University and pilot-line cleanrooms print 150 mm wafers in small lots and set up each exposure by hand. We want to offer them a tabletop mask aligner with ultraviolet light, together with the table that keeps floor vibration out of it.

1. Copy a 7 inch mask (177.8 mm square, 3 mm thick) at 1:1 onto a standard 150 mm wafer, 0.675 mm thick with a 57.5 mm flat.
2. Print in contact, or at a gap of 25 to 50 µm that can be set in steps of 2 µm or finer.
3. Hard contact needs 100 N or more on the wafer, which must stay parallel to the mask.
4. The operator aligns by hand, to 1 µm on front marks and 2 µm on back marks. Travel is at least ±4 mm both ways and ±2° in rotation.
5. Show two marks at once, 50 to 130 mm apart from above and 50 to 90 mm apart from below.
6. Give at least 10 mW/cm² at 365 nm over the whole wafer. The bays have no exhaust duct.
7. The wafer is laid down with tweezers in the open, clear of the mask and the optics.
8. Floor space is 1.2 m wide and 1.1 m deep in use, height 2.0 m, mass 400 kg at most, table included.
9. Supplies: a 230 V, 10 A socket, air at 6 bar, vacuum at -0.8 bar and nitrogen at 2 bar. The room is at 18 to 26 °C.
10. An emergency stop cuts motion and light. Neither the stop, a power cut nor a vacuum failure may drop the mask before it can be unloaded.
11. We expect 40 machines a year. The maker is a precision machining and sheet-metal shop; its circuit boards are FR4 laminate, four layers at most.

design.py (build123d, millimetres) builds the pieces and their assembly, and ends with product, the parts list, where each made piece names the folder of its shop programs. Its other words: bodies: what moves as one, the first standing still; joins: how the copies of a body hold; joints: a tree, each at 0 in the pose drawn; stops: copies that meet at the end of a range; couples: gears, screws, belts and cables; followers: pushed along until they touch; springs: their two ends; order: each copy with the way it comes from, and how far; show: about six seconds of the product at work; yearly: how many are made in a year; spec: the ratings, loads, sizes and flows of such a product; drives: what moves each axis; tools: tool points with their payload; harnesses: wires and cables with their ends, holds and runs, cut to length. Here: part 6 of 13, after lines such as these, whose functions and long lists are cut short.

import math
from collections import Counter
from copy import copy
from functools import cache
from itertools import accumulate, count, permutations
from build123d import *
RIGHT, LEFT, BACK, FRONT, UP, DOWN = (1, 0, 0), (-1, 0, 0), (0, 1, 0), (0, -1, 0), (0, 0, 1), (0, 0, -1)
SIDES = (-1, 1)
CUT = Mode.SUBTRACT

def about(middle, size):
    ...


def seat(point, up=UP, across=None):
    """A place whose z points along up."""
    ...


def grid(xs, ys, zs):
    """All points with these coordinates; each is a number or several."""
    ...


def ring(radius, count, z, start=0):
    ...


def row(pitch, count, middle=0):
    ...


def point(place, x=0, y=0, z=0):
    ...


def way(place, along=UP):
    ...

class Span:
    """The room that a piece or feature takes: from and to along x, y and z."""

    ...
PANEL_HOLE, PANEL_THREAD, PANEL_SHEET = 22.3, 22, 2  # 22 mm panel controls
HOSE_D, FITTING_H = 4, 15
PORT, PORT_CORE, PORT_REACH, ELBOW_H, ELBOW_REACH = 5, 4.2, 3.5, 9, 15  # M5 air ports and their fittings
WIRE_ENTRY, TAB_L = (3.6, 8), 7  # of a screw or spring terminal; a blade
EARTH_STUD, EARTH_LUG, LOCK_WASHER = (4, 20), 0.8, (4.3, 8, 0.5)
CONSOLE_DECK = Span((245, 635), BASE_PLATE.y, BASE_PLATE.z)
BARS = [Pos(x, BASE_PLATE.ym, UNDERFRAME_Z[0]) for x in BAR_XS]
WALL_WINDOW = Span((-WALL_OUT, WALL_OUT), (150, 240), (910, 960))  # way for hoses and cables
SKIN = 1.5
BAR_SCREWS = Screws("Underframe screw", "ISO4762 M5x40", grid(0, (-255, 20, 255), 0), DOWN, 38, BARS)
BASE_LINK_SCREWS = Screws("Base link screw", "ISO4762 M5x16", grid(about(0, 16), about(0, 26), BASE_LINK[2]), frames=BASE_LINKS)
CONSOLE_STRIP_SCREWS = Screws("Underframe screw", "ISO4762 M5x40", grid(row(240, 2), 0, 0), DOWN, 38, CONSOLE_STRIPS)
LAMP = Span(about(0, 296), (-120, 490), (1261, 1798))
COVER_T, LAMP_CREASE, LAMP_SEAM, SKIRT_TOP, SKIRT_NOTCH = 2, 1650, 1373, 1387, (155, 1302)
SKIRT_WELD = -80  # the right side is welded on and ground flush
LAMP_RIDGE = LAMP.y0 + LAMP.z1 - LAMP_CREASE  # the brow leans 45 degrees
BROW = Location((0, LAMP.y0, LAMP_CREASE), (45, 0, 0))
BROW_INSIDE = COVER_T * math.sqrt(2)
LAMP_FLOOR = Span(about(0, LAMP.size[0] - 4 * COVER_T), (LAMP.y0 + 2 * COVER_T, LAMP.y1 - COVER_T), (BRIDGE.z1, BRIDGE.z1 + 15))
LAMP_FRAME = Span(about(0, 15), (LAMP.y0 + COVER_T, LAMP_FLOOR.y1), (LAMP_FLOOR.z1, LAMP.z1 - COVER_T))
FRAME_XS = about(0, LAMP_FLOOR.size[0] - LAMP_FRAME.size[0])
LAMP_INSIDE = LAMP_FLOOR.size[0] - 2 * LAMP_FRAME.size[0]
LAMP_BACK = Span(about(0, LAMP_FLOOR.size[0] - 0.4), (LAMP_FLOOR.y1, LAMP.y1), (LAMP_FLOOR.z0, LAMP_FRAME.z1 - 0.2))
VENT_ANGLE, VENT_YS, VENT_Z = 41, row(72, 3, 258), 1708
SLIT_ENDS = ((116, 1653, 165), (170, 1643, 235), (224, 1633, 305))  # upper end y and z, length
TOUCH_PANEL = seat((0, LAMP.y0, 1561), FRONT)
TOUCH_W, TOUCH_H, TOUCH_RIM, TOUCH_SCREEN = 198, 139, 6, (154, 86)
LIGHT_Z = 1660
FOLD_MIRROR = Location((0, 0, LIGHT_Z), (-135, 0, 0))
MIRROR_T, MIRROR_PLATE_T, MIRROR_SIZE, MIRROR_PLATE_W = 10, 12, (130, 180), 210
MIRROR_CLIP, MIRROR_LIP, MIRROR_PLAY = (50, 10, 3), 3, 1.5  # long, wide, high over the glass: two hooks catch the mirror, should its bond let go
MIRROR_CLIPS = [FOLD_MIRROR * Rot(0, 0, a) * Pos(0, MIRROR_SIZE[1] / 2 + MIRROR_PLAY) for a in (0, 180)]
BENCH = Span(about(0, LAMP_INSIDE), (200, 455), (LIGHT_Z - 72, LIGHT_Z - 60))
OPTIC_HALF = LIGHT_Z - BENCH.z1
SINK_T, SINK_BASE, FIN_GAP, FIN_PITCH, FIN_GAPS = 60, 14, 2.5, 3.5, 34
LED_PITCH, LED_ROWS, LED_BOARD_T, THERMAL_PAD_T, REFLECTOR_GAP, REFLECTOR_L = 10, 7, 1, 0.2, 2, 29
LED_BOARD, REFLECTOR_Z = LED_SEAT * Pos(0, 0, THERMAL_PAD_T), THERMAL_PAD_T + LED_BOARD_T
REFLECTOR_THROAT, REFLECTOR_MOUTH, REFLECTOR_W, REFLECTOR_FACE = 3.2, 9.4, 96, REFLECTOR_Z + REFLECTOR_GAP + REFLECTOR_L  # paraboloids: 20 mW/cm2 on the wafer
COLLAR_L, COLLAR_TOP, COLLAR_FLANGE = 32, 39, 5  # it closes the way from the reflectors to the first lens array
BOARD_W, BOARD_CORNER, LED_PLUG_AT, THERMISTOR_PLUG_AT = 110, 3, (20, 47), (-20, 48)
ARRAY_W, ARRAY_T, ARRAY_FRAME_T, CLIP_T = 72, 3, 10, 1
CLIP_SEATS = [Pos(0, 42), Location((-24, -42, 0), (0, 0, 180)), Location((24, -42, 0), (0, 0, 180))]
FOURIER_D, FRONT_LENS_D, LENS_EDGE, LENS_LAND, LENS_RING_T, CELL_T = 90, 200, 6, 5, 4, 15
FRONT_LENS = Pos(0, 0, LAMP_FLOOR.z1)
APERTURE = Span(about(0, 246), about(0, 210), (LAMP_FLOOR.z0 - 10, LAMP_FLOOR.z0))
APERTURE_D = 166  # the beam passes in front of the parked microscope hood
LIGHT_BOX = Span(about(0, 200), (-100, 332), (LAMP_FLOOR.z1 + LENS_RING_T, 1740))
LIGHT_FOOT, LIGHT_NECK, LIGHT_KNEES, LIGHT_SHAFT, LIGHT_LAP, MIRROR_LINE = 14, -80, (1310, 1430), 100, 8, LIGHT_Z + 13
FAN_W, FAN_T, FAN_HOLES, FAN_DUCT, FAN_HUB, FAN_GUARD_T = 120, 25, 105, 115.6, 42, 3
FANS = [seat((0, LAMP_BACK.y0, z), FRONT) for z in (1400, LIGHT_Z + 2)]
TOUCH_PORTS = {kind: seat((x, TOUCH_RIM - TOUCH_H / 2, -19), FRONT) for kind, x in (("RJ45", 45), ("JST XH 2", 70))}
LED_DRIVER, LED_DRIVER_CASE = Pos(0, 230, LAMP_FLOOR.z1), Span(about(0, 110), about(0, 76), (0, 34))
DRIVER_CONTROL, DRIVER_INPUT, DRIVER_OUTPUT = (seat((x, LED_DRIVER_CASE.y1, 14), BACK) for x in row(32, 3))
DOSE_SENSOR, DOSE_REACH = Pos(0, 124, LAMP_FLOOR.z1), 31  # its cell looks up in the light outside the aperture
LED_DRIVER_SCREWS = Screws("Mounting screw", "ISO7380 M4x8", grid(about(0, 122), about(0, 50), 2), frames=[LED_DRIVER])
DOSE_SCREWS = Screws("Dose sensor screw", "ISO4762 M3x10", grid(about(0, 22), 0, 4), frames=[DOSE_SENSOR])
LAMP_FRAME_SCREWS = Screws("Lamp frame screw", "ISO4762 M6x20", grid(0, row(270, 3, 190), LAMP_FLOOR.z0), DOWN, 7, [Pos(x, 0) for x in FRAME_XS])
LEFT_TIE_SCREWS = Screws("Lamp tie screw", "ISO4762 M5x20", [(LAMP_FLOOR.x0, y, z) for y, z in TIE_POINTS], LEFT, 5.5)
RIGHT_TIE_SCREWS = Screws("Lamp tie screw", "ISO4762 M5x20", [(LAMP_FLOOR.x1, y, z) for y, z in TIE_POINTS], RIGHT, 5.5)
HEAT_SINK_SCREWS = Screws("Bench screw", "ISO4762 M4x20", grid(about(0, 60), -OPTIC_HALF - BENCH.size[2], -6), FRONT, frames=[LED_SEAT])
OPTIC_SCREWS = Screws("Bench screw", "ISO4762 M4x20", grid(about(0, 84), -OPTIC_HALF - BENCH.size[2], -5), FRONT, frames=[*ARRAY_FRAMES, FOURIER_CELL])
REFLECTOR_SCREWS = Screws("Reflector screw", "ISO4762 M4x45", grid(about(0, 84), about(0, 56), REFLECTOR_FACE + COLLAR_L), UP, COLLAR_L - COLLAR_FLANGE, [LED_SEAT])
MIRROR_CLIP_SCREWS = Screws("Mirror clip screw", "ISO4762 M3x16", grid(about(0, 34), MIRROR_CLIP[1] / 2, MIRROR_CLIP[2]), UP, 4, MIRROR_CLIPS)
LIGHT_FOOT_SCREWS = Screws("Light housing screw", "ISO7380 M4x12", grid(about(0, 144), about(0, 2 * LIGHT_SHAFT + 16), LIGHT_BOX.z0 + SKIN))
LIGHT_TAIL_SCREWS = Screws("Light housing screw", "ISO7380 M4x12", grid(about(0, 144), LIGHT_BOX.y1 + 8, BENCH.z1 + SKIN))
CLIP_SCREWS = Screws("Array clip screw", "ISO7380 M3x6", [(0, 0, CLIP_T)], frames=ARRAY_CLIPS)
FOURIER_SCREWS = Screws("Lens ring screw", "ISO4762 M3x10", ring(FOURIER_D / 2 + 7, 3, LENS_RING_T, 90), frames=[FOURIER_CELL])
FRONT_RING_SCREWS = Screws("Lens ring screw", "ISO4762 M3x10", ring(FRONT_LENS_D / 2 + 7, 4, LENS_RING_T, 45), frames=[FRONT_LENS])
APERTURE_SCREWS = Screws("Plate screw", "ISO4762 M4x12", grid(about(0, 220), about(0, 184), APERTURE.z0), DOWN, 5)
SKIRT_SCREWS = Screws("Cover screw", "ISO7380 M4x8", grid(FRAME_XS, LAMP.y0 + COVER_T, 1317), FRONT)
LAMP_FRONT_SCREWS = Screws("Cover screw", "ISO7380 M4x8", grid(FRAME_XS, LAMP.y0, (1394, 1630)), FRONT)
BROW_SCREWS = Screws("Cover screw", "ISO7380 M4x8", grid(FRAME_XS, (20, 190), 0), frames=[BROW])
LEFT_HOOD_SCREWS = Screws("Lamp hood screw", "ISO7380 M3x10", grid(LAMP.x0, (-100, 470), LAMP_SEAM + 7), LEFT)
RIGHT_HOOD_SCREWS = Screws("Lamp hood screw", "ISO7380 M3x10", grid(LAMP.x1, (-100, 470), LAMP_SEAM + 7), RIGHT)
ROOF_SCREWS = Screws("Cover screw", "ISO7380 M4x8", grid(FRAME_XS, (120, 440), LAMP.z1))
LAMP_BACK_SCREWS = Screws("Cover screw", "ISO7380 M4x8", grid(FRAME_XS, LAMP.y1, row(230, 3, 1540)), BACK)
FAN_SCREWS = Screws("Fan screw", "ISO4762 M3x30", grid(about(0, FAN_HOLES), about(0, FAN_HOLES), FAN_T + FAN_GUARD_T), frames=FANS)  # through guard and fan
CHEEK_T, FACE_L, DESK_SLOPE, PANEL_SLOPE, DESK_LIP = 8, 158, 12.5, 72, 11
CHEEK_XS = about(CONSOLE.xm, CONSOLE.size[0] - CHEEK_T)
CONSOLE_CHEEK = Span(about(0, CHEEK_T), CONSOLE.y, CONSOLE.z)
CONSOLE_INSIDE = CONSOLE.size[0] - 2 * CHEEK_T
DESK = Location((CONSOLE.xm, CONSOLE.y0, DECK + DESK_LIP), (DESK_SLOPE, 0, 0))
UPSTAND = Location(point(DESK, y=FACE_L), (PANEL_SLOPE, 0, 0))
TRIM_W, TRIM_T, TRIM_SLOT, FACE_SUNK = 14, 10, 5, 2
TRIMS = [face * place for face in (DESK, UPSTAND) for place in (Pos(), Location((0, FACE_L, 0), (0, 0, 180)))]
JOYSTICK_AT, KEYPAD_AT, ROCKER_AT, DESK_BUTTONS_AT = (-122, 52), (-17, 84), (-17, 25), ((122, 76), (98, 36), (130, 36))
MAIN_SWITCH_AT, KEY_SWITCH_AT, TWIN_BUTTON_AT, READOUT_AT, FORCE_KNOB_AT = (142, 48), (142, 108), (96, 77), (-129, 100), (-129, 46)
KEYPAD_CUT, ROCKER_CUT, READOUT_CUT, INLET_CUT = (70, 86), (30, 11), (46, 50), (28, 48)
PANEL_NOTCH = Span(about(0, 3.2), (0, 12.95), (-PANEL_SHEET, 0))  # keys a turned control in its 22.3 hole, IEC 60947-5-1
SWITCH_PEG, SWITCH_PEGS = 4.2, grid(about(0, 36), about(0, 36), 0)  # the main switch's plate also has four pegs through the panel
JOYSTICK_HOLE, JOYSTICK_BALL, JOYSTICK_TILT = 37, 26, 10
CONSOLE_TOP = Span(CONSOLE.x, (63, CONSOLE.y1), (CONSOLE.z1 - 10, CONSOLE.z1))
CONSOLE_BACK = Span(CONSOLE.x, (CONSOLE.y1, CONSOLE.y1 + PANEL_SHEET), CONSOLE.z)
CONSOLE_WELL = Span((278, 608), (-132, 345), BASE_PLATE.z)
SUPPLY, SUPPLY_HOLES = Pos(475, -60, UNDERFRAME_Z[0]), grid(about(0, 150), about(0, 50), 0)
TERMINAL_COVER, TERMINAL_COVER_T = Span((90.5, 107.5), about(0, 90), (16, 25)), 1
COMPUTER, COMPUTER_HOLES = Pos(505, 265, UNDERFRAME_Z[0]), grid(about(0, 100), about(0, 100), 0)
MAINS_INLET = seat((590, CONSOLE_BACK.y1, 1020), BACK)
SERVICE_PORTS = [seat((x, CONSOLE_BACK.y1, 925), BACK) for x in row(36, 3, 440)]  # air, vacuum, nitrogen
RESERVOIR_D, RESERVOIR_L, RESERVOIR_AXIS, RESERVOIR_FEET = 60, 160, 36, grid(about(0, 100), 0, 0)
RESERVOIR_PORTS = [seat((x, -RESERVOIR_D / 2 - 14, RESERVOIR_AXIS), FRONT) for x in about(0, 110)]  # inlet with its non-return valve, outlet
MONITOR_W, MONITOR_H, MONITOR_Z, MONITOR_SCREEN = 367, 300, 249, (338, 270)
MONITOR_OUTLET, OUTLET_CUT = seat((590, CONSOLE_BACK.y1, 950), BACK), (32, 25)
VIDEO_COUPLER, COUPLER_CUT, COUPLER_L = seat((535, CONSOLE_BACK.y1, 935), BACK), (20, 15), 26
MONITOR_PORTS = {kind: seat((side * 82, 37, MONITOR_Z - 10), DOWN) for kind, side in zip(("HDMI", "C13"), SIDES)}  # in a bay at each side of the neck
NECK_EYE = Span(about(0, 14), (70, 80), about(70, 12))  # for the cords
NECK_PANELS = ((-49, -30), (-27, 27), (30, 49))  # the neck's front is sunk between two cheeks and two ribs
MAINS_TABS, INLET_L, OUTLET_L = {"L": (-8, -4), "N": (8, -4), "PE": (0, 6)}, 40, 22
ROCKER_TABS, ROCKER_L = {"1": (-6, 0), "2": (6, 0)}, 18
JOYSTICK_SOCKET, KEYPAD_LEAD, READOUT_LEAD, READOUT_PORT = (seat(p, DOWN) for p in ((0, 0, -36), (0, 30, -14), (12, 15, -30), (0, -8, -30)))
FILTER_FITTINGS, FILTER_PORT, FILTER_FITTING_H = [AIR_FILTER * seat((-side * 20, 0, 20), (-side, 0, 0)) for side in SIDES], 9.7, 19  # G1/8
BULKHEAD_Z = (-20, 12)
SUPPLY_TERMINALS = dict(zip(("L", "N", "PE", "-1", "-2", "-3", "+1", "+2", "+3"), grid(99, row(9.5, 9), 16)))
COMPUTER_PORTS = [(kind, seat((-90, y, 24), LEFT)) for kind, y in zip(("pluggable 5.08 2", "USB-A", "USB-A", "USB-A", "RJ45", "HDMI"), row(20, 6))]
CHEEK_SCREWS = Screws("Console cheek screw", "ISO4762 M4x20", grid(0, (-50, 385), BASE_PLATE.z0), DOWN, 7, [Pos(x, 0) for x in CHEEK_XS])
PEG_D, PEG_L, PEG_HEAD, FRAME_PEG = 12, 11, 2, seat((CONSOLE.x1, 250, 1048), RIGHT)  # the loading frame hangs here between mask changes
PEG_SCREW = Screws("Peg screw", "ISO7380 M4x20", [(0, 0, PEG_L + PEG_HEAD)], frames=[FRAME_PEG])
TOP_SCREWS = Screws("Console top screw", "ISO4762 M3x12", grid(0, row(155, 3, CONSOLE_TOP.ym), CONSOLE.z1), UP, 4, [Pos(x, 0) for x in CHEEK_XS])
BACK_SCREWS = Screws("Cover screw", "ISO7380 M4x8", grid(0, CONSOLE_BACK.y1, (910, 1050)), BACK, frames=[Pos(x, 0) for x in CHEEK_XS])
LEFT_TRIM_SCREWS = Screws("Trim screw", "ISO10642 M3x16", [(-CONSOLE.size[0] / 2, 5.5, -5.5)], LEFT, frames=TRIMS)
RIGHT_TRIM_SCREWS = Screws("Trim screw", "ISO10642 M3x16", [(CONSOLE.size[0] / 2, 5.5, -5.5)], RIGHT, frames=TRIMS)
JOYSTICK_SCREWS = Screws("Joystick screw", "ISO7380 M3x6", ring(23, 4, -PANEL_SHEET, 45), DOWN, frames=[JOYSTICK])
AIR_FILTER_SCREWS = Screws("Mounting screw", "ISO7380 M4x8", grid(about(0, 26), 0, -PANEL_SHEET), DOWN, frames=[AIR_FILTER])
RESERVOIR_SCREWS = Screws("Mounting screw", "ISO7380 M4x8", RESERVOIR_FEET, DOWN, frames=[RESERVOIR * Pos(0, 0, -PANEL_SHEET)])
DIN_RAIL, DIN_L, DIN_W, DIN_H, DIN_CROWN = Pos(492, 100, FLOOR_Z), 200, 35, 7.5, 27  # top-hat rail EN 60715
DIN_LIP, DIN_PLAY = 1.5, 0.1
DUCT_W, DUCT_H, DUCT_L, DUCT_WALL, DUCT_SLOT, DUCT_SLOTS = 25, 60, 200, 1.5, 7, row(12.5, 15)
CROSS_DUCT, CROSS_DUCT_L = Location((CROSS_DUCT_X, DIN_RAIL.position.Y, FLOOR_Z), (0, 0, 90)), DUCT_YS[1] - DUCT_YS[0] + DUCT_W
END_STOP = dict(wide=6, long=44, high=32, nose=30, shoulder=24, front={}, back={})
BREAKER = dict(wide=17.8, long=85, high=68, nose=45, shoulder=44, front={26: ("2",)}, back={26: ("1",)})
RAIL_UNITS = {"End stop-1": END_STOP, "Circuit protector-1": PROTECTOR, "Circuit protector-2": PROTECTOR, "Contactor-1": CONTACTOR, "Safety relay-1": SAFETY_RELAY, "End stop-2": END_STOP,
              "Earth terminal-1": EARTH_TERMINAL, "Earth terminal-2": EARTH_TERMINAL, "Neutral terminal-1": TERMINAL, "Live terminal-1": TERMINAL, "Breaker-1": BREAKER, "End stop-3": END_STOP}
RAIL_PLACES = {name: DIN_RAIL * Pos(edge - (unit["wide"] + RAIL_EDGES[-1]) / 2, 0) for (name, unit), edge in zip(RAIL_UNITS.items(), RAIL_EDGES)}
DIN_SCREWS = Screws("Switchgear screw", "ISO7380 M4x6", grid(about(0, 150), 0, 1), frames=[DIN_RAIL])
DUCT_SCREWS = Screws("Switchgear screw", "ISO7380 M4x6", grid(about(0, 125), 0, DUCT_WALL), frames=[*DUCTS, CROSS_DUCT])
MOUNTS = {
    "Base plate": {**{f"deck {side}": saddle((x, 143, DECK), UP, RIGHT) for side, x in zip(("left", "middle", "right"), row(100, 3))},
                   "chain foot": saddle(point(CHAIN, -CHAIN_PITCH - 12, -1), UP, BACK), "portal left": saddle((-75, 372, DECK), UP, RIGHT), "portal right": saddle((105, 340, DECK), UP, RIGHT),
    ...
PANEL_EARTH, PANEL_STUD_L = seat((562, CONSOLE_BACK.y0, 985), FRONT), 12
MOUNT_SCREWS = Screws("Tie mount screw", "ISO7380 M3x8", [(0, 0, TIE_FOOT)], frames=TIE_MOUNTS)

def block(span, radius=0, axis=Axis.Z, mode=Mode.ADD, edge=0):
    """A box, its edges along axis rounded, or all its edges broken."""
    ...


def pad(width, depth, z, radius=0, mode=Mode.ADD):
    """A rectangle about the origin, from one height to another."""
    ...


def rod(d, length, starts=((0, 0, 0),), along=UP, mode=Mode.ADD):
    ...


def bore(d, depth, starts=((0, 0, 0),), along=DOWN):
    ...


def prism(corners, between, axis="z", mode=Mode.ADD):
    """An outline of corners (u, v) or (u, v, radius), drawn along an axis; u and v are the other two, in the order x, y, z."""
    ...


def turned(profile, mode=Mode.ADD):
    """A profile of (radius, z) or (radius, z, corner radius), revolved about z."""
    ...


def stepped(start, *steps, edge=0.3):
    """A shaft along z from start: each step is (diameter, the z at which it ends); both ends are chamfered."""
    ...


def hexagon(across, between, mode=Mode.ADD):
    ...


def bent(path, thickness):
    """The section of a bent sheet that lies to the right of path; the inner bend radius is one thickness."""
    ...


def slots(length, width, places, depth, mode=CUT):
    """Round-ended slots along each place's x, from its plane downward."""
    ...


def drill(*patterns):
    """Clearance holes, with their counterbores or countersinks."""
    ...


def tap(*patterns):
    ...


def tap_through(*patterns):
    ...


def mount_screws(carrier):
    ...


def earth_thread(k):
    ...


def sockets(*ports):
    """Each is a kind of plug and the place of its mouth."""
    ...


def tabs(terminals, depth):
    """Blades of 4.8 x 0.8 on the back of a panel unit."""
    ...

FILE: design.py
def make_lamp_frame():
    """Counterbored from both faces, so that one piece serves left and right."""
    f, left, right = LAMP_FRAME, Pos(FRAME_XS[1], 0), Pos(FRAME_XS[0], 0)
    with BuildPart(f.datum) as frame:
        prism([(LAMP_FLOOR.y0, f.z0), (f.y1, f.z0), (f.y1, f.z1), (LAMP_RIDGE - COVER_T + BROW_INSIDE, f.z1), (f.y0, LAMP_CREASE + COVER_T - BROW_INSIDE, 4),
               (f.y0, SKIRT_TOP + 3), (LAMP_FLOOR.y0, SKIRT_TOP + 1, 3.5)], f.x, "x")
        chamfer(frame.edges().filter_by(Plane.YZ), 1.5)  # room for the covers' bends
        block(Span(f.x, (f.y0 + 32, f.y1 - 32), (f.z0 + 28, BENCH.z0 - 10)), 25, Axis.X, CUT)
        block(Span(f.x, (70, f.y1 - 32), (BENCH.z1 + 10, f.z1 - 25)), 25, Axis.X, CUT)
        drill(LEFT_TIE_SCREWS.within(left), RIGHT_TIE_SCREWS.within(right))
        tap(LAMP_FRAME_SCREWS.within(), BROW_SCREWS.within(left * BROW), *[s.within(left) for s in (SKIRT_SCREWS, LAMP_FRONT_SCREWS, ROOF_SCREWS, LAMP_BACK_SCREWS)])
        tap_through(LEFT_HOOD_SCREWS.within(left), MOUNT_SCREWS.within(*[right * place for place in MOUNTS["Lamp frame"].values()]))
    return frame.part


def make_optical_bench():
    with BuildPart(BENCH.datum) as bench:
        block(BENCH)
        block(Span(about(0, 130), (398, 445), BENCH.z), 10, mode=CUT)  # air to the fins
        drill(HEAT_SINK_SCREWS, OPTIC_SCREWS)
        tap(LEFT_TIE_SCREWS, RIGHT_TIE_SCREWS, mount_screws("Optical bench"))
        tap_through(LIGHT_TAIL_SCREWS)
    return bench.part


def make_heat_sink():
    with BuildPart() as sink:
        pad(2 * OPTIC_HALF, 2 * OPTIC_HALF, (-SINK_T, 0))
        with Locations(*grid(row(FIN_PITCH, FIN_GAPS), 0, 0)):
            pad(FIN_GAP, 2 * OPTIC_HALF, (-SINK_T, -SINK_BASE), mode=CUT)
        tap(HEAT_SINK_SCREWS.within(), REFLECTOR_SCREWS.within())
    return sink.part


def make_thermal_pad():
    with BuildPart() as foil:
        pad(BOARD_W, BOARD_W, (0, THERMAL_PAD_T), BOARD_CORNER)
        drill(REFLECTOR_SCREWS.within())
    return foil.part


def make_led_driver():
    c = LED_DRIVER_CASE
    with BuildPart() as case:
        block(c, 2)
        pad(c.size[0] + 24, c.size[1] - 10, (0, 2), 3)
        with Locations(*grid(row(8, 13), 0, 0)):
            pad(5, c.size[1], (c.z1 - 9, c.z1), mode=CUT)
        sockets(("JST XH 3", DRIVER_CONTROL), ("pluggable 5.08 2", DRIVER_INPUT), ("pluggable 5.08 2", DRIVER_OUTPUT))
        drill(LED_DRIVER_SCREWS.within())
    return case.part


def make_dose_sensor():
    with BuildPart() as head:
        pad(30, 14, (0, 4), 3)
        prism([(-7, 0), (8, 0), (8, 18), (-DOSE_REACH - 3, 18), (-DOSE_REACH - 3, 10), (-7, 10, 2)], about(0, 12), "x")
        bore(4, 1, [(0, -DOSE_REACH, 18)])
        drill(DOSE_SCREWS.within())
    return head.part


def make_led_board():
    with BuildPart() as board:
        pad(BOARD_W, BOARD_W, (0, LED_BOARD_T), BOARD_CORNER)
        drill(REFLECTOR_SCREWS.within())
    return board.part


def make_reflector_blank():
    """The ribs between its rows of LEDs press the board on the heat sink."""
    field = LED_PITCH * LED_ROWS
    with BuildPart() as blank:
        pad(REFLECTOR_W, field + 4, (REFLECTOR_Z, REFLECTOR_FACE), 3)
        slots(field, 7, [seat((x, 0, REFLECTOR_Z), DOWN, BACK) for x in row(LED_PITCH, LED_ROWS)], REFLECTOR_GAP)
        with Locations(*grid(0, about(0, field + 4), 0)):  # clear of the board's tracks
            pad(field + 4, 11, (REFLECTOR_Z, REFLECTOR_Z + 0.5), 3.5, CUT)
        drill(REFLECTOR_SCREWS.within())
    return blank.part


def make_reflector_block():
    throat = REFLECTOR_Z + REFLECTOR_GAP
    curve = [(math.sqrt(REFLECTOR_THROAT**2 + (REFLECTOR_MOUTH**2 - REFLECTOR_THROAT**2) * share) / 2, throat + REFLECTOR_L * share) for share in (0, 0.1, 0.3, 0.6, 1)]
    with BuildPart() as cup:
        with BuildSketch(Plane.XZ):
            with BuildLine():
                Spline(*curve)
                Polyline(curve[-1], (0, REFLECTOR_FACE), (0, throat), curve[0])
            make_face()
        revolve(axis=Axis.Z)
    with BuildPart() as reflector:
        add(make_reflector_blank())
        with Locations(*grid(row(LED_PITCH, LED_ROWS), row(LED_PITCH, LED_ROWS), 0)):
            add(cup.part, mode=CUT)
    return reflector.part


def make_array_frame():
    with BuildPart() as frame:
        block(Span(about(0, 100), (-OPTIC_HALF, 50), (-ARRAY_FRAME_T, 0)), 2)
        pad(ARRAY_W + 0.4, ARRAY_W + 0.4, (-ARRAY_T, 0), 3.5, CUT)
        pad(ARRAY_W - 4, ARRAY_W - 4, (-ARRAY_FRAME_T, 0), 3.5, CUT)
        tap(OPTIC_SCREWS.within())
        tap_through(CLIP_SCREWS.within(*CLIP_SEATS))
    return frame.part


def make_lens_array():
    with BuildPart() as array:
        pad(ARRAY_W, ARRAY_W, (-ARRAY_T, 0), 4)
    return array.part


def make_array_clip():
    with BuildPart() as clip:
        block(Span(about(0, 9), (-8, 4.5), (0, CLIP_T)), 1.5)
        drill(CLIP_SCREWS.within())
    return clip.part


def make_fourier_cell():
    with BuildPart() as cell:
        pad(2 * OPTIC_HALF, 2 * OPTIC_HALF, (-CELL_T, 0), 2)
        bore(FOURIER_D + 0.3, LENS_EDGE)
        bore(FOURIER_D - 2 * LENS_LAND, CELL_T)
        tap(OPTIC_SCREWS.within(), FOURIER_SCREWS.within())
    return cell.part

def make_lens(d, rise):
    """Plano-convex, with a flat land for its ring."""
    with BuildPart() as lens:
        with BuildSketch(Plane.XZ):
            with BuildLine():
                Polyline((0, rise), (0, -LENS_EDGE), (d / 2, -LENS_EDGE), (d / 2, 0), (d / 2 - LENS_LAND, 0))
                TangentArc((0, rise), (d / 2 - LENS_LAND, 0), tangent=(1, 0))
            make_face()
        revolve(axis=Axis.Z)
    return lens.part


def make_lens_ring(d, pattern):
    with BuildPart() as retainer:
        rod(d + 24, LENS_RING_T)
        bore(d - 2 * LENS_LAND + 2, LENS_RING_T, along=UP)
        drill(pattern.within())
    return retainer.part


def make_fourier_ring():
    return make_lens_ring(FOURIER_D, FOURIER_SCREWS)


def make_front_lens_ring():
    """It also carries the light housing."""
    with BuildPart() as retainer:
        pad(LIGHT_BOX.size[0] + 6, 2 * (LIGHT_SHAFT + LIGHT_FOOT), (0, LENS_RING_T), 4)
        bore(FRONT_LENS_D - 2 * LENS_LAND + 2, LENS_RING_T, along=UP)
        drill(FRONT_RING_SCREWS.within(), LIGHT_FOOT_SCREWS.within(FRONT_LENS.inverse()))
    return retainer.part


def light_paths():
    """The outer faces of the light housing's front, top and back, each with its foot, in y and z."""
    b, low, high = LIGHT_BOX, LIGHT_BOX.z0 + SKIN, BENCH.z1 + SKIN
    return ([(b.y0 - LIGHT_FOOT, low), (b.y0, low), (b.y0, LIGHT_KNEES[0]), (LIGHT_NECK, LIGHT_KNEES[1]), (LIGHT_NECK, MIRROR_LINE + LIGHT_NECK)],
            [(b.z1 - MIRROR_LINE, b.z1), (b.y1, b.z1), (b.y1, high), (b.y1 + LIGHT_FOOT, high)],
            [(BENCH.y0 + LIGHT_LAP, BENCH.z1), (LIGHT_SHAFT, BENCH.z1), (LIGHT_SHAFT, low), (LIGHT_SHAFT + LIGHT_FOOT, low)])


def make_light_band(k, notch=None):
    b = LIGHT_BOX
    with BuildPart(b.datum) as band:
        prism(bent(light_paths()[k], SKIN), (b.x0 + SKIN, b.x1 - SKIN), "x")
        if notch:
            block(notch, 1, Axis.Y, CUT)
        drill(LIGHT_FOOT_SCREWS, LIGHT_TAIL_SCREWS)
    return band.part


def make_light_housing_front():
    return make_light_band(0)


def make_light_housing_top():
    return make_light_band(1, Span(about(0, REFLECTOR_W + 1), about(LIGHT_BOX.y1, 2 * LIGHT_FOOT), (BENCH.z0, LIGHT_Z + COLLAR_TOP + 0.5)))


def make_light_housing_back():
    """Notched for the dose sensor's arm."""
    return make_light_band(2, Span(about(0, 14), about(LIGHT_SHAFT, 2 * LIGHT_FOOT), (LAMP_FLOOR.z1, LAMP_FLOOR.z1 + 19)))


def make_light_housing_side():
    b, (front, top, _) = LIGHT_BOX, light_paths()
    with BuildPart(b.datum) as side:
        prism([(b.y0, b.z0), *front[2:], top[0], (*top[1], 2 * SKIN), (b.y1, BENCH.z1), (LIGHT_SHAFT, BENCH.z1, SKIN), (LIGHT_SHAFT, b.z0)], about(0, SKIN), "x")
    return side.part


def make_light_collar():
    between = (REFLECTOR_FACE, REFLECTOR_FACE + COLLAR_L)
    with BuildPart() as collar:
        block(Span(about(0, REFLECTOR_W), (0.5 - OPTIC_HALF, COLLAR_TOP), between), 1)
        pad(LED_PITCH * LED_ROWS + 1, LED_PITCH * LED_ROWS + 1, between, 5.5, CUT)
        drill(REFLECTOR_SCREWS.within())
    return collar.part


def make_mirror_plate():
    own = FOLD_MIRROR.inverse()
    with BuildPart() as plate:
        pad(LAMP_INSIDE, MIRROR_PLATE_W, (-MIRROR_T - MIRROR_PLATE_T, -MIRROR_T))
        tap(LEFT_TIE_SCREWS.within(own), RIGHT_TIE_SCREWS.within(own), MIRROR_CLIP_SCREWS.within(*[own * clip for clip in MIRROR_CLIPS]))
    return plate.part


def make_fold_mirror():
    with BuildPart() as glass:
        pad(*MIRROR_SIZE, (-MIRROR_T, 0), 3)
    return glass.part


def make_mirror_clip():
    (long, wide, high), tip = MIRROR_CLIP, -MIRROR_PLAY - MIRROR_LIP
    with BuildPart() as clip:
        prism([(0, -MIRROR_T), (wide, -MIRROR_T), (wide, high), (tip, high), (tip, 0.5), (0, 0.5)], about(0, long), "x")
        drill(MIRROR_CLIP_SCREWS.within())
    return clip.part


def make_aperture_plate():
    with BuildPart(APERTURE.datum) as plate:
        block(APERTURE, 4)
        bore(APERTURE_D, APERTURE.size[2], [(0, 0, APERTURE.z1)])
        drill(APERTURE_SCREWS)
    return plate.part


def skirt_cuts():
    notch_y, notch_z = SKIRT_NOTCH
    block(Span(about(0, 2 * LAMP.size[0]), (notch_y, LAMP.y1 + 10), (LAMP.z0 - 10, notch_z)), 3, Axis.X, CUT)
    drill(SKIRT_SCREWS, LEFT_HOOD_SCREWS, RIGHT_HOOD_SCREWS)


def make_skirt():
    x, y = LAMP.x1 - COVER_T, LAMP.y0 + COVER_T
    with BuildPart(LAMP.datum) as skirt:
        prism(bent([(x, SKIRT_WELD), (x, y), (-x, y), (-x, LAMP.y1)], COVER_T), (LAMP.z0, SKIRT_TOP))
        skirt_cuts()
    return skirt.part


def make_skirt_side():
    x = LAMP.x1 - COVER_T
    with BuildPart(LAMP.datum) as side:
        block(Span((x - COVER_T, x), (SKIRT_WELD, LAMP.y1), (LAMP.z0, SKIRT_TOP)))
        skirt_cuts()
    return side.part


def make_right_lamp_hood():
    start, front = LAMP_RIDGE + 1.7, LAMP.y0 + COVER_T + 0.2
    slant = lambda y, z: seat((LAMP.x1, y, z), RIGHT) * Rot(0, 0, VENT_ANGLE)
    with BuildPart(LAMP.datum) as hood:
        prism(bent([(0, LAMP.z1), (LAMP.x1, LAMP.z1), (LAMP.x1, LAMP_SEAM)], COVER_T), (start, LAMP.y1), "y")
        prism([(front, LAMP_SEAM), (start, LAMP_SEAM), (start, LAMP.z1 - 4.5), (LAMP_RIDGE - 1.3, LAMP.z1 - 4.5), (front, LAMP_CREASE - 1, 3)], (LAMP.x1 - COVER_T, LAMP.x1), "x")
        slots(150, 6, [slant(y + dy, VENT_Z) for y in VENT_YS for dy in row(14, 3)], COVER_T)
        for y, z, length in SLIT_ENDS:
            slots(length, 5, [slant(y, z) * Pos(-length / 2 - 6, 0)], COVER_T)
        drill(RIGHT_HOOD_SCREWS, ROOF_SCREWS)
    return hood.part


def make_left_lamp_hood():
    with BuildPart() as hood:
        mirror(make_right_lamp_hood(), about=Plane.YZ)
    return hood.part


def make_lamp_front():
    with BuildPart(LAMP.datum) as panel:
        prism(bent([(LAMP.y0, LAMP_SEAM), (LAMP.y0, LAMP_CREASE), (LAMP_RIDGE, LAMP.z1)], COVER_T), LAMP.x, "x")
        with Locations(TOUCH_PANEL):
            pad(TOUCH_W - 2 * TOUCH_RIM + 0.4, TOUCH_H - 2 * TOUCH_RIM + 0.4, (-COVER_T, 0), 1, CUT)
        drill(LAMP_FRONT_SCREWS, BROW_SCREWS)
    return panel.part


def make_lamp_back():
    b, wide = LAMP_BACK, LAMP_BACK.x1 + COVER_T
    with BuildPart(b.datum) as panel:
        half = [(b.x1, b.z0), (b.x1, SKIRT_TOP + 1), (wide, SKIRT_TOP + 3), (wide, b.z1, 3)]
        prism(half + [(-c[0], *c[1:]) for c in half[::-1]], b.y, "y")
        for y in row(8, 13):  # fan grilles
            slots(2 * math.sqrt(56**2 - y**2), 5, [fan * Pos(0, y) for fan in FANS], COVER_T)
        drill(LAMP_BACK_SCREWS)
        tap_through(FAN_SCREWS)
    return panel.part


def make_fan_frame():
    with BuildPart() as frame:
        pad(FAN_W, FAN_W, (0, FAN_T), 7)
        bore(FAN_DUCT, FAN_T, along=UP)
        pad(FAN_W - 2, 5, (0, 3.4))
        pad(5, FAN_W - 2, (0, 3.4))
        stepped(0, (FAN_HUB, 3.4), (FAN_HUB - 6, 20))
        bore(4.3, FAN_T, grid(about(0, FAN_HOLES), about(0, FAN_HOLES), 0), UP)
    return frame.part


def make_fan_rotor():
    with BuildPart() as rotor:
        with Locations(*[Rot(0, 0, 360 * k / 7) * Location((37, 0, 14), (35, 0, 0)) for k in range(7)]):
            Box(37, 26, 1.2)
        stepped(4.5, (FAN_HUB, FAN_T - 1), edge=1)
        bore(FAN_HUB - 5.9, 20.1, along=UP)
    return rotor.part


def make_fan_guard():
    top = FAN_T + FAN_GUARD_T
    with BuildPart() as guard:
        pad(FAN_W, FAN_W, (FAN_T, top), 7)
        for radius in row(6, 8, 35):
            inner, outer = about(radius, 4)
            turned([(inner, FAN_T), (outer, FAN_T), (outer, top), (inner, top)], CUT)
        with Locations(Rot(0, 0, 45), Rot(0, 0, -45)):
            pad(FAN_W, 4, (FAN_T, top))
        drill(FAN_SCREWS.within())
    return guard.part


def make_touch_panel():
    with BuildPart() as case:
        pad(TOUCH_W, TOUCH_H, (0, 6), 3)
        chamfer(case.edges().group_by(Axis.Z)[-1], 1.5)
        pad(TOUCH_W - 2 * TOUCH_RIM, TOUCH_H - 2 * TOUCH_RIM, (-28, 0), 2)
        pad(*TOUCH_SCREEN, (4, 6), mode=CUT)
        sockets(*TOUCH_PORTS.items())
    return case.part


def make_touch_screen():
    with BuildPart() as screen:
        pad(*TOUCH_SCREEN, (4, 5.5))
    return screen.part


def make_touch_panel_clamp():
    with BuildPart() as clamp:
        pad(TOUCH_W, TOUCH_H, (-COVER_T - 8, -COVER_T), 3)
        pad(TOUCH_W - 2 * TOUCH_RIM, TOUCH_H - 2 * TOUCH_RIM, (-28, 0), 2, CUT)
    return clamp.part


# ---------------------------------------------------------------- Console and monitor
def make_console_deck():
    with BuildPart(CONSOLE_DECK.datum) as deck:
        block(CONSOLE_DECK)
        block(CONSOLE_WELL, 12, mode=CUT)
        drill(CHEEK_SCREWS)
        earth_thread(2)
        tap(BAR_SCREWS.within(*BARS[3:]), CONSOLE_STRIP_SCREWS, BASE_LINK_SCREWS)
    return deck.part


def make_console_cheek(side):
    c, top, own = CONSOLE_CHEEK, CONSOLE_TOP, Pos(-CHEEK_XS[side], 0)
    knee, crest = point(UPSTAND)[1:], point(UPSTAND, y=FACE_L)[1:]
    with BuildPart(c.datum) as cheek:
        prism([(c.y0, c.z0), (c.y1, c.z0), (c.y1, top.z0), (top.y0 - 2, top.z0, 2), (top.y0 - 2, crest[1]), crest, (*knee, 6), point(DESK)[1:]], c.x, "x")
        if side == 0:
            block(Span(c.x, WALL_WINDOW.y, WALL_WINDOW.z), 12, Axis.X, CUT)
        else:
            tap_through(PEG_SCREW.within(own * FRAME_PEG))
        drill(*[s.within(*[own * trim for trim in TRIMS]) for s in (LEFT_TRIM_SCREWS, RIGHT_TRIM_SCREWS)])
        tap(CHEEK_SCREWS.within(), TOP_SCREWS.within(), BACK_SCREWS.within())
    return cheek.part


def make_left_console_cheek():
    return make_console_cheek(0)


def make_right_console_cheek():
    return make_console_cheek(1)


def make_trim_bar():
    with BuildPart() as bar:
        block(Span(about(0, CONSOLE_INSIDE), (0, TRIM_W), (-TRIM_T, 0)))
        chamfer(bar.edges().filter_by(Axis.X).group_by(Axis.Z)[-1], 0.8)
        block(Span(about(0, CONSOLE_INSIDE), (TRIM_W - TRIM_SLOT, TRIM_W), (-FACE_SUNK - PANEL_SHEET, 0.2 - FACE_SUNK)), mode=CUT)
        tap(LEFT_TRIM_SCREWS.within(), RIGHT_TRIM_SCREWS.within())
    return bar.part


def face_sheet():
    block(Span(about(0, CONSOLE_INSIDE - 0.4), about(FACE_L / 2, FACE_L - 2 * (TRIM_W - TRIM_SLOT) - 0.4), (-PANEL_SHEET, 0)))


def cut_out(place, size):
    with Locations(place):
        pad(*size, (-PANEL_SHEET, 0), 0.5, CUT)


def make_desk_panel():
    with BuildPart() as panel:
        face_sheet()
        cut_out(KEYPAD_AT, KEYPAD_CUT)
        cut_out(ROCKER_AT, ROCKER_CUT)
        bore(JOYSTICK_HOLE, PANEL_SHEET, [(*JOYSTICK_AT, 0)])
        bore(PANEL_HOLE, PANEL_SHEET, [(*p, 0) for p in DESK_BUTTONS_AT])
        drill(JOYSTICK_SCREWS.within(Pos(*JOYSTICK_AT)))
    return panel.part


def make_switch_panel():
    with BuildPart() as panel:
        face_sheet()
        cut_out(READOUT_AT, READOUT_CUT)
        bore(PANEL_HOLE, PANEL_SHEET, [(*p, 0) for p in (MAIN_SWITCH_AT, KEY_SWITCH_AT, TWIN_BUTTON_AT, FORCE_KNOB_AT)])
        with Locations(MAIN_SWITCH_AT, KEY_SWITCH_AT):
            block(PANEL_NOTCH, mode=CUT)
        with Locations(MAIN_SWITCH_AT):
            bore(SWITCH_PEG + 0.3, PANEL_SHEET, SWITCH_PEGS)
    return panel.part


def make_console_back():
    with BuildPart(CONSOLE_BACK.datum) as panel:
        block(CONSOLE_BACK)
        cut_out(MAINS_INLET, INLET_CUT)
        cut_out(MONITOR_OUTLET, OUTLET_CUT)
        cut_out(VIDEO_COUPLER, COUPLER_CUT)
        bore(EARTH_STUD[0], PANEL_SHEET, [point(PANEL_EARTH)], BACK)
        bore(12.2, PANEL_SHEET, [point(port) for port in SERVICE_PORTS], FRONT)
        slots(130, 5, [seat((470, CONSOLE_BACK.y1, z), BACK) for z in row(11, 8, 1010)], PANEL_SHEET)
        drill(BACK_SCREWS, AIR_FILTER_SCREWS, RESERVOIR_SCREWS)
    return panel.part


def snap_in_case(cut, rim, height, depth):
    """A bezel, the body behind it and a barb on two sides."""
    width, length = cut
    pad(width + 2 * rim, length + 2 * rim, (0, height), 2)
    half = [(width / 2 - 0.1, 0), (width / 2 - 0.1, -PANEL_SHEET), (width / 2 + 0.4, -PANEL_SHEET), (width / 2 - 0.1, -PANEL_SHEET - 5), (width / 2 - 0.1, -depth)]
    prism(half + [(-x, z) for x, z in half[::-1]], about(0, length - 1), "y")
    pad(width - 1.2, length - 0.2, (-depth, 0))


def make_keypad():
    with BuildPart() as case:
        snap_in_case(KEYPAD_CUT, 3, 2, 14)
    return case.part


def make_keypad_keys():
    with BuildPart() as keys:
        with Locations(*grid(row(17.5, 4), 0, 0)):
            pad(3, 70, (2, 2.4))
        pad(55, 3, (2, 2.4))
        with Locations(*grid(row(17.5, 4), row(17.5, 5), 0)):
            pad(14, 14, (2, 7), 2)
    return keys.part


def make_speed_rocker():
    with BuildPart() as rocker:
        snap_in_case(ROCKER_CUT, 2, 2, ROCKER_L)
        tabs(ROCKER_TABS, ROCKER_L)
        prism([(-13, 2), (13, 2), (13, 8), (0, 4.5), (-13, 4)], about(0, 10), "y")
    return rocker.part


def make_pressure_readout():
    with BuildPart() as case:
        snap_in_case(READOUT_CUT, 3, 4, 30)
        block(Span(about(0, 38), (0, 20), (3, 4)), mode=CUT)
        rod(6, 5, grid(row(13, 3), -14, 0))
        bore(PORT, 6, [point(READOUT_PORT)], UP)
    return case.part


def make_readout_display():
    with BuildPart() as display:
        block(Span(about(0, 38), (0, 20), (3, 3.8)))
    return display.part


def make_mains_inlet():
    """IEC 60320 C14, with its fuse drawer."""
    with BuildPart() as inlet:
        snap_in_case(INLET_CUT, 2, 3, INLET_L)
        tabs(MAINS_TABS, INLET_L)
        prism([(-12.2, 2), (12.2, 2), (12.2, 13), (7, 18.4), (-7, 18.4), (-12.2, 13)], (-14, 3), mode=CUT)
        with Locations((-7, 8, 0), (7, 8, 0), (0, 12, 0)):
            pad(2, 4, (-14, -1))
        block(Span(about(0, 24), (-18, -6), (2, 3)), mode=CUT)
    return inlet.part


def make_monitor_outlet():
    """IEC 60320 sheet F."""
    with BuildPart() as outlet:
        snap_in_case(OUTLET_CUT, 2, 3, OUTLET_L)
        tabs(MAINS_TABS, OUTLET_L)
        with Locations((-7, -2), (7, -2), (0, 2)):
            pad(2.4, 5, (-14, 3), mode=CUT)
    return outlet.part


def make_video_coupler():
    with BuildPart() as coupler:
        snap_in_case(COUPLER_CUT, 2, 2, COUPLER_L)
        sockets(("HDMI", Pos(0, 0, 2)), ("HDMI", seat((0, 0, -COUPLER_L), DOWN)))
    return coupler.part


def make_push_button():
    with BuildPart() as button:
        stepped(-16, (PANEL_THREAD, 0), (28, 6), (21, 9), edge=0.8)
    return button.part


def make_twin_button():
    with BuildPart() as bezel:
        rod(PANEL_THREAD, 16, along=DOWN)
        pad(30, 52, (0, 12), 14.5)
        chamfer(bezel.edges().group_by(Axis.Z)[-1], 1.5)
    return bezel.part


def make_twin_button_keys():
    with BuildPart() as keys:
        pad(21, 43, (12, 14), 10)
        with Locations(*grid(0, about(0, 12), 0)):
            pad(21, 1.2, (12.6, 14), mode=CUT)
    return keys.part


def make_switch_plate(width, height, thick, shift=0, pegs=()):
    with BuildPart() as plate:
        block(Span(about(0, width), about(shift, height), (0, thick)), 3)
        rod(PANEL_THREAD, 16, along=DOWN)
        block(Span(about(0, PANEL_NOTCH.size[0] - 0.2), (0, PANEL_NOTCH.y1 - 0.15), (0.2 - PANEL_SHEET, 0)))
        if pegs:
            rod(SWITCH_PEG, PANEL_SHEET + 1, pegs, DOWN)
        bore(10.1, thick + 10, [(0, 0, thick)])
    return plate.part


def make_main_switch_knob():
    with BuildPart() as knob:
        stepped(-10, (10, 8.1), (32, 14), edge=1)
        pad(9, 38, (12, 30), 4)
    return knob.part


def make_key_switch_lock():
    with BuildPart() as lock:
        stepped(-10, (10, 4.1), (20, 12), edge=1)
        block(Span(about(0, 20), about(0, 3), (11, 32)), 6, Axis.Y)
    return lock.part


def make_force_knob():
    with BuildPart() as knob:
        stepped(0, (26, 4), (24, 12), (18, 24), edge=0.8)
        bore(PANEL_THREAD, 11, along=UP)
    return knob.part


def make_joystick_base():
    with BuildPart() as base:
        turned([(0, -36), (18, -36), (18, 0), (28, 0), (28, 6), (22, 8), (22, 12), (16, 14), (18, 17), (18, 20), (11, 22), (13, 25), (13, 27), (8, 30), (0, 30)])
        with Locations((0, 0, JOYSTICK_BALL)):
            Sphere(7.05, mode=CUT)
        bore(3, 5, ring(23, 4, 0, 45), UP)
        sockets(("JST PH 5", JOYSTICK_SOCKET))
    return base.part


def make_joystick_handle():
    with BuildPart() as handle:
        turned([(0, JOYSTICK_BALL), (4, JOYSTICK_BALL), (4, 35), (17, 44, 6), (15, 86, 5), (0, 86)])
        with Locations((0, 0, JOYSTICK_BALL)):
            Sphere(7)
    return handle.part


def make_power_supply():
    with BuildPart() as supply:
        pad(215, 115, (0, 30))
        block(Span((90.5, 108), about(0, 115), (16, 30)), mode=CUT)
        with Locations(*SUPPLY_TERMINALS.values()):
            stepped(-1, (4, EARTH_LUG), (7, 3.5))
        slots(90, 3, [Location((x, 0, 30), (0, 0, 90)) for x in row(9, 20, -8)], 1)
        bore(4, 4, SUPPLY_HOLES, UP)
    return supply.part


def make_terminal_cover():
    """Over the supply's screws; the wires leave under its skirt."""
    c, t = TERMINAL_COVER, TERMINAL_COVER_T
    with BuildPart() as cover:
        block(c)
        prism([(c.x0, c.z0), (c.x1, c.z0), (c.x1, c.z1 - 3), (c.x1 - t, c.z1 - 3), (c.x1 - t, c.z1 - t), (c.x0, c.z1 - t)], (c.y0 + t, c.y1 - t), "y", CUT)
    return cover.part


def make_computer():
    with BuildPart() as case:
        pad(180, 130, (0, 55), 3)
        with Locations(*grid(row(10, 17), 0, 0)):
            pad(6, 130, (45, 55), mode=CUT)
        bore(4, 6, COMPUTER_HOLES, UP)
        sockets(*COMPUTER_PORTS)
    return case.part


def make_bulkhead_fitting():
    with BuildPart() as fitting:
        stepped(BULKHEAD_Z[0], (12, 9), (11, BULKHEAD_Z[1]))
        hexagon(17, (0, 5))
        bore(6, 15, [(0, 0, BULKHEAD_Z[1])])
        bore(HOSE_D, 13, [(0, 0, BULKHEAD_Z[0])], UP)
        bore(3, 10)
    return fitting.part


def make_air_filter():
    with BuildPart() as unit:
        pad(40, 34, (0, 40), 3)
        with Locations(seat((0, 0, 20), BACK)):
            stepped(-92, (8, -80), (34, -16), (28, 52), edge=1)
        bore(4, 8, grid(about(0, 26), 0, 0), UP)
        for side in SIDES:
            bore(FILTER_PORT, 8, [(side * 20, 0, 20)], (-side, 0, 0))
    return unit.part


def make_vacuum_reservoir():
    with BuildPart() as vessel:
        rod(RESERVOIR_D, RESERVOIR_L, [(-RESERVOIR_L / 2, 0, RESERVOIR_AXIS)], RIGHT)
        fillet(vessel.edges().filter_by(GeomType.CIRCLE), 6)
        rod(16, RESERVOIR_AXIS, RESERVOIR_FEET)
        bore(RESERVOIR_SCREWS.d, RESERVOIR_SCREWS.length, RESERVOIR_FEET, UP)
        with Locations(*RESERVOIR_PORTS):
            rod(10, RESERVOIR_D / 2, along=DOWN)
            bore(HOSE_D, 11)
    return vessel.part


def make_filter_fitting():
    with BuildPart() as fitting:
        hexagon(13, (0, 8))
        stepped(-6, (FILTER_PORT, 0), (12, FILTER_FITTING_H - 3), (9, FILTER_FITTING_H - 2), (12, FILTER_FITTING_H))
        bore(6, 15, [(0, 0, FILTER_FITTING_H)])
        bore(4, 30, [(0, 0, FILTER_FITTING_H)])
    return fitting.part


def make_monitor_case():
    with BuildPart() as case:
        block(Span(about(0, MONITOR_W), (0, 22), about(MONITOR_Z, MONITOR_H)), 5, Axis.Y)
        block(Span(about(0, 290), (18, 52), about(MONITOR_Z, 220)), edge=10)
        block(Span(about(0, MONITOR_SCREEN[0]), (0, 4), about(MONITOR_Z, MONITOR_SCREEN[1])), mode=CUT)
        block(Span(about(0, MONITOR_SCREEN[0] + 3), (1.5, 4), about(MONITOR_Z, MONITOR_SCREEN[1] + 3)), mode=CUT)  # room behind the bezel
        block(Span(about(0, 112), (2, 14), about(MONITOR_Z - MONITOR_H / 2 - 4, 14)), 3, Axis.Y)  # key strip
        block(Span(about(0, 10), (-1, 0), about(MONITOR_Z - (MONITOR_H + MONITOR_SCREEN[1]) / 4, 9)), 1.5, Axis.Y)  # power key
        with Locations(*MONITOR_PORTS.values()):
            pad(48, 30, (0, 100), mode=CUT)
        sockets(("HDMI", MONITOR_PORTS["HDMI"]))
    return case.part


def make_monitor_screen():
    with BuildPart() as screen:
        block(Span(about(0, MONITOR_SCREEN[0]), (2, 4), about(MONITOR_Z, MONITOR_SCREEN[1])))
    return screen.part


def make_monitor_stand():
    with BuildPart() as stand:
        block(Span(about(0, 226), (-48, 126), (0, 14)), 60)
        chamfer(stand.edges().group_by(Axis.Z)[-1], 6)
        prism([(5, 14), (70, 14), (80, 250, 12), (52, 250), (52, 130), (26, 95), (22, 40, 20)], about(0, 108), "x")
        for x in NECK_PANELS:
            prism([(0, 18), (15, 18), (27, 40, 20), (31, 92), (0, 92)], x, "x", CUT)
        block(NECK_EYE)
        block(Span(NECK_EYE.x, (NECK_EYE.y1 - 5, NECK_EYE.y1 - 2), about(NECK_EYE.zm, 6)), mode=CUT)
    return stand.part


# ---------------------------------------------------------------- Switchgear, valves and boards
def make_din_rail():
    half = [(DIN_CROWN / 2, 0), (DIN_CROWN / 2, DIN_H - 1), (DIN_W / 2, DIN_H - 1), (DIN_W / 2, DIN_H), (DIN_CROWN / 2 - 1, DIN_H), (DIN_CROWN / 2 - 1, 1)]
    with BuildPart() as rail:
        prism(half + [(-y, z) for y, z in half[::-1]], about(0, DIN_L), "x")
        drill(DIN_SCREWS.within())
    return rail.part


def unit_terminals(unit):
    """The mouth of each terminal, by its mark."""
    return {mark: seat((x, out[1] * unit["long"] / 2, z), out) for face, out in (("front", FRONT), ("back", BACK))
            for z, marks in unit[face].items() for mark, x in zip(marks, row(8, len(marks)))}


def make_rail_unit(unit):
    """Two lips take the rail's flanges; each terminal's screw or lever lies in the shoulder above it."""
    edge, lip, under = DIN_W / 2 + DIN_PLAY, DIN_W / 2 - DIN_LIP, DIN_H - 1 - DIN_PLAY * (unit is not END_STOP)
    end, nose = unit["long"] / 2, unit["nose"] / 2
    half = [(edge, DIN_H), (edge, under), (lip, under), (lip, 2), (end, 2), (end, unit["shoulder"]), (nose, unit["shoulder"]), (nose, unit["high"], 1.5)]
    mouths = unit_terminals(unit).values()
    with BuildPart() as case:
        prism(half + [(-c[0], *c[1:]) for c in half[::-1]], about(0, unit["wide"]), "x")
        for place in mouths:
            bore(*WIRE_ENTRY, [point(place)], way(place, DOWN))
        for x, y in {point(place, z=-5)[:2] for place in mouths}:
            bore(4, 3, [(x, y, unit["shoulder"])])
        if unit is END_STOP:
            bore(4.5, 6, [(0, 0, unit["high"])])  # its screw draws the lips up against the flanges
        if unit is BREAKER:
            block(Span(about(0, 12), (2, 8), about(unit["high"], 18)), edge=1)
    return case.part

def on_rail(piece):
    return [place * make_rail_unit(RAIL_UNITS[name]) for name, place in RAIL_PLACES.items() if name.startswith(piece)]


def duct_channel(length):
    pad(length, DUCT_W, (0, DUCT_H - 5))
    prism([(-DUCT_W / 2 + 1.6, DUCT_H - 5), (DUCT_W / 2 - 1.6, DUCT_H - 5), (DUCT_W / 2 - 1.1, DUCT_H - 1.2), (-DUCT_W / 2 + 1.1, DUCT_H - 1.2)], about(0, length), "x")
    pad(length, DUCT_W - 2 * DUCT_WALL, (DUCT_WALL, DUCT_H - 7), mode=CUT)
    pad(length, DUCT_W - 4 * DUCT_WALL, (DUCT_WALL, DUCT_H), mode=CUT)
    drill(DUCT_SCREWS.within())


def make_duct():
    with BuildPart() as duct:
        duct_channel(DUCT_L)
        with Locations(*grid(DUCT_SLOTS, 0, 0)):
            pad(DUCT_SLOT, DUCT_W, (10, DUCT_H), mode=CUT)
    return duct.part


def make_cross_duct():
    """Its fingers are broken out where the other two meet it."""
    with BuildPart() as duct:
        duct_channel(CROSS_DUCT_L)
        with Locations(*grid(DUCT_SLOTS[2:-2], 0, 0)):
            pad(DUCT_SLOT, DUCT_W, (10, DUCT_H), mode=CUT)
        with Locations(*grid(about(0, CROSS_DUCT_L - DUCT_W), -DUCT_W / 2, 0)):
            pad(DUCT_W, DUCT_W, (DUCT_WALL, DUCT_H), mode=CUT)
    return duct.part


def make_duct_cover(length):
    half = [(DUCT_W / 2, DUCT_H), (DUCT_W / 2, DUCT_H - 5), (DUCT_W / 2 - 1.6, DUCT_H - 5), (DUCT_W / 2 - 1.1, DUCT_H - 1.2)]
    with BuildPart() as cover:
        prism(half + [(-y, z) for y, z in half[::-1]], about(0, length), "x")
    return cover.part
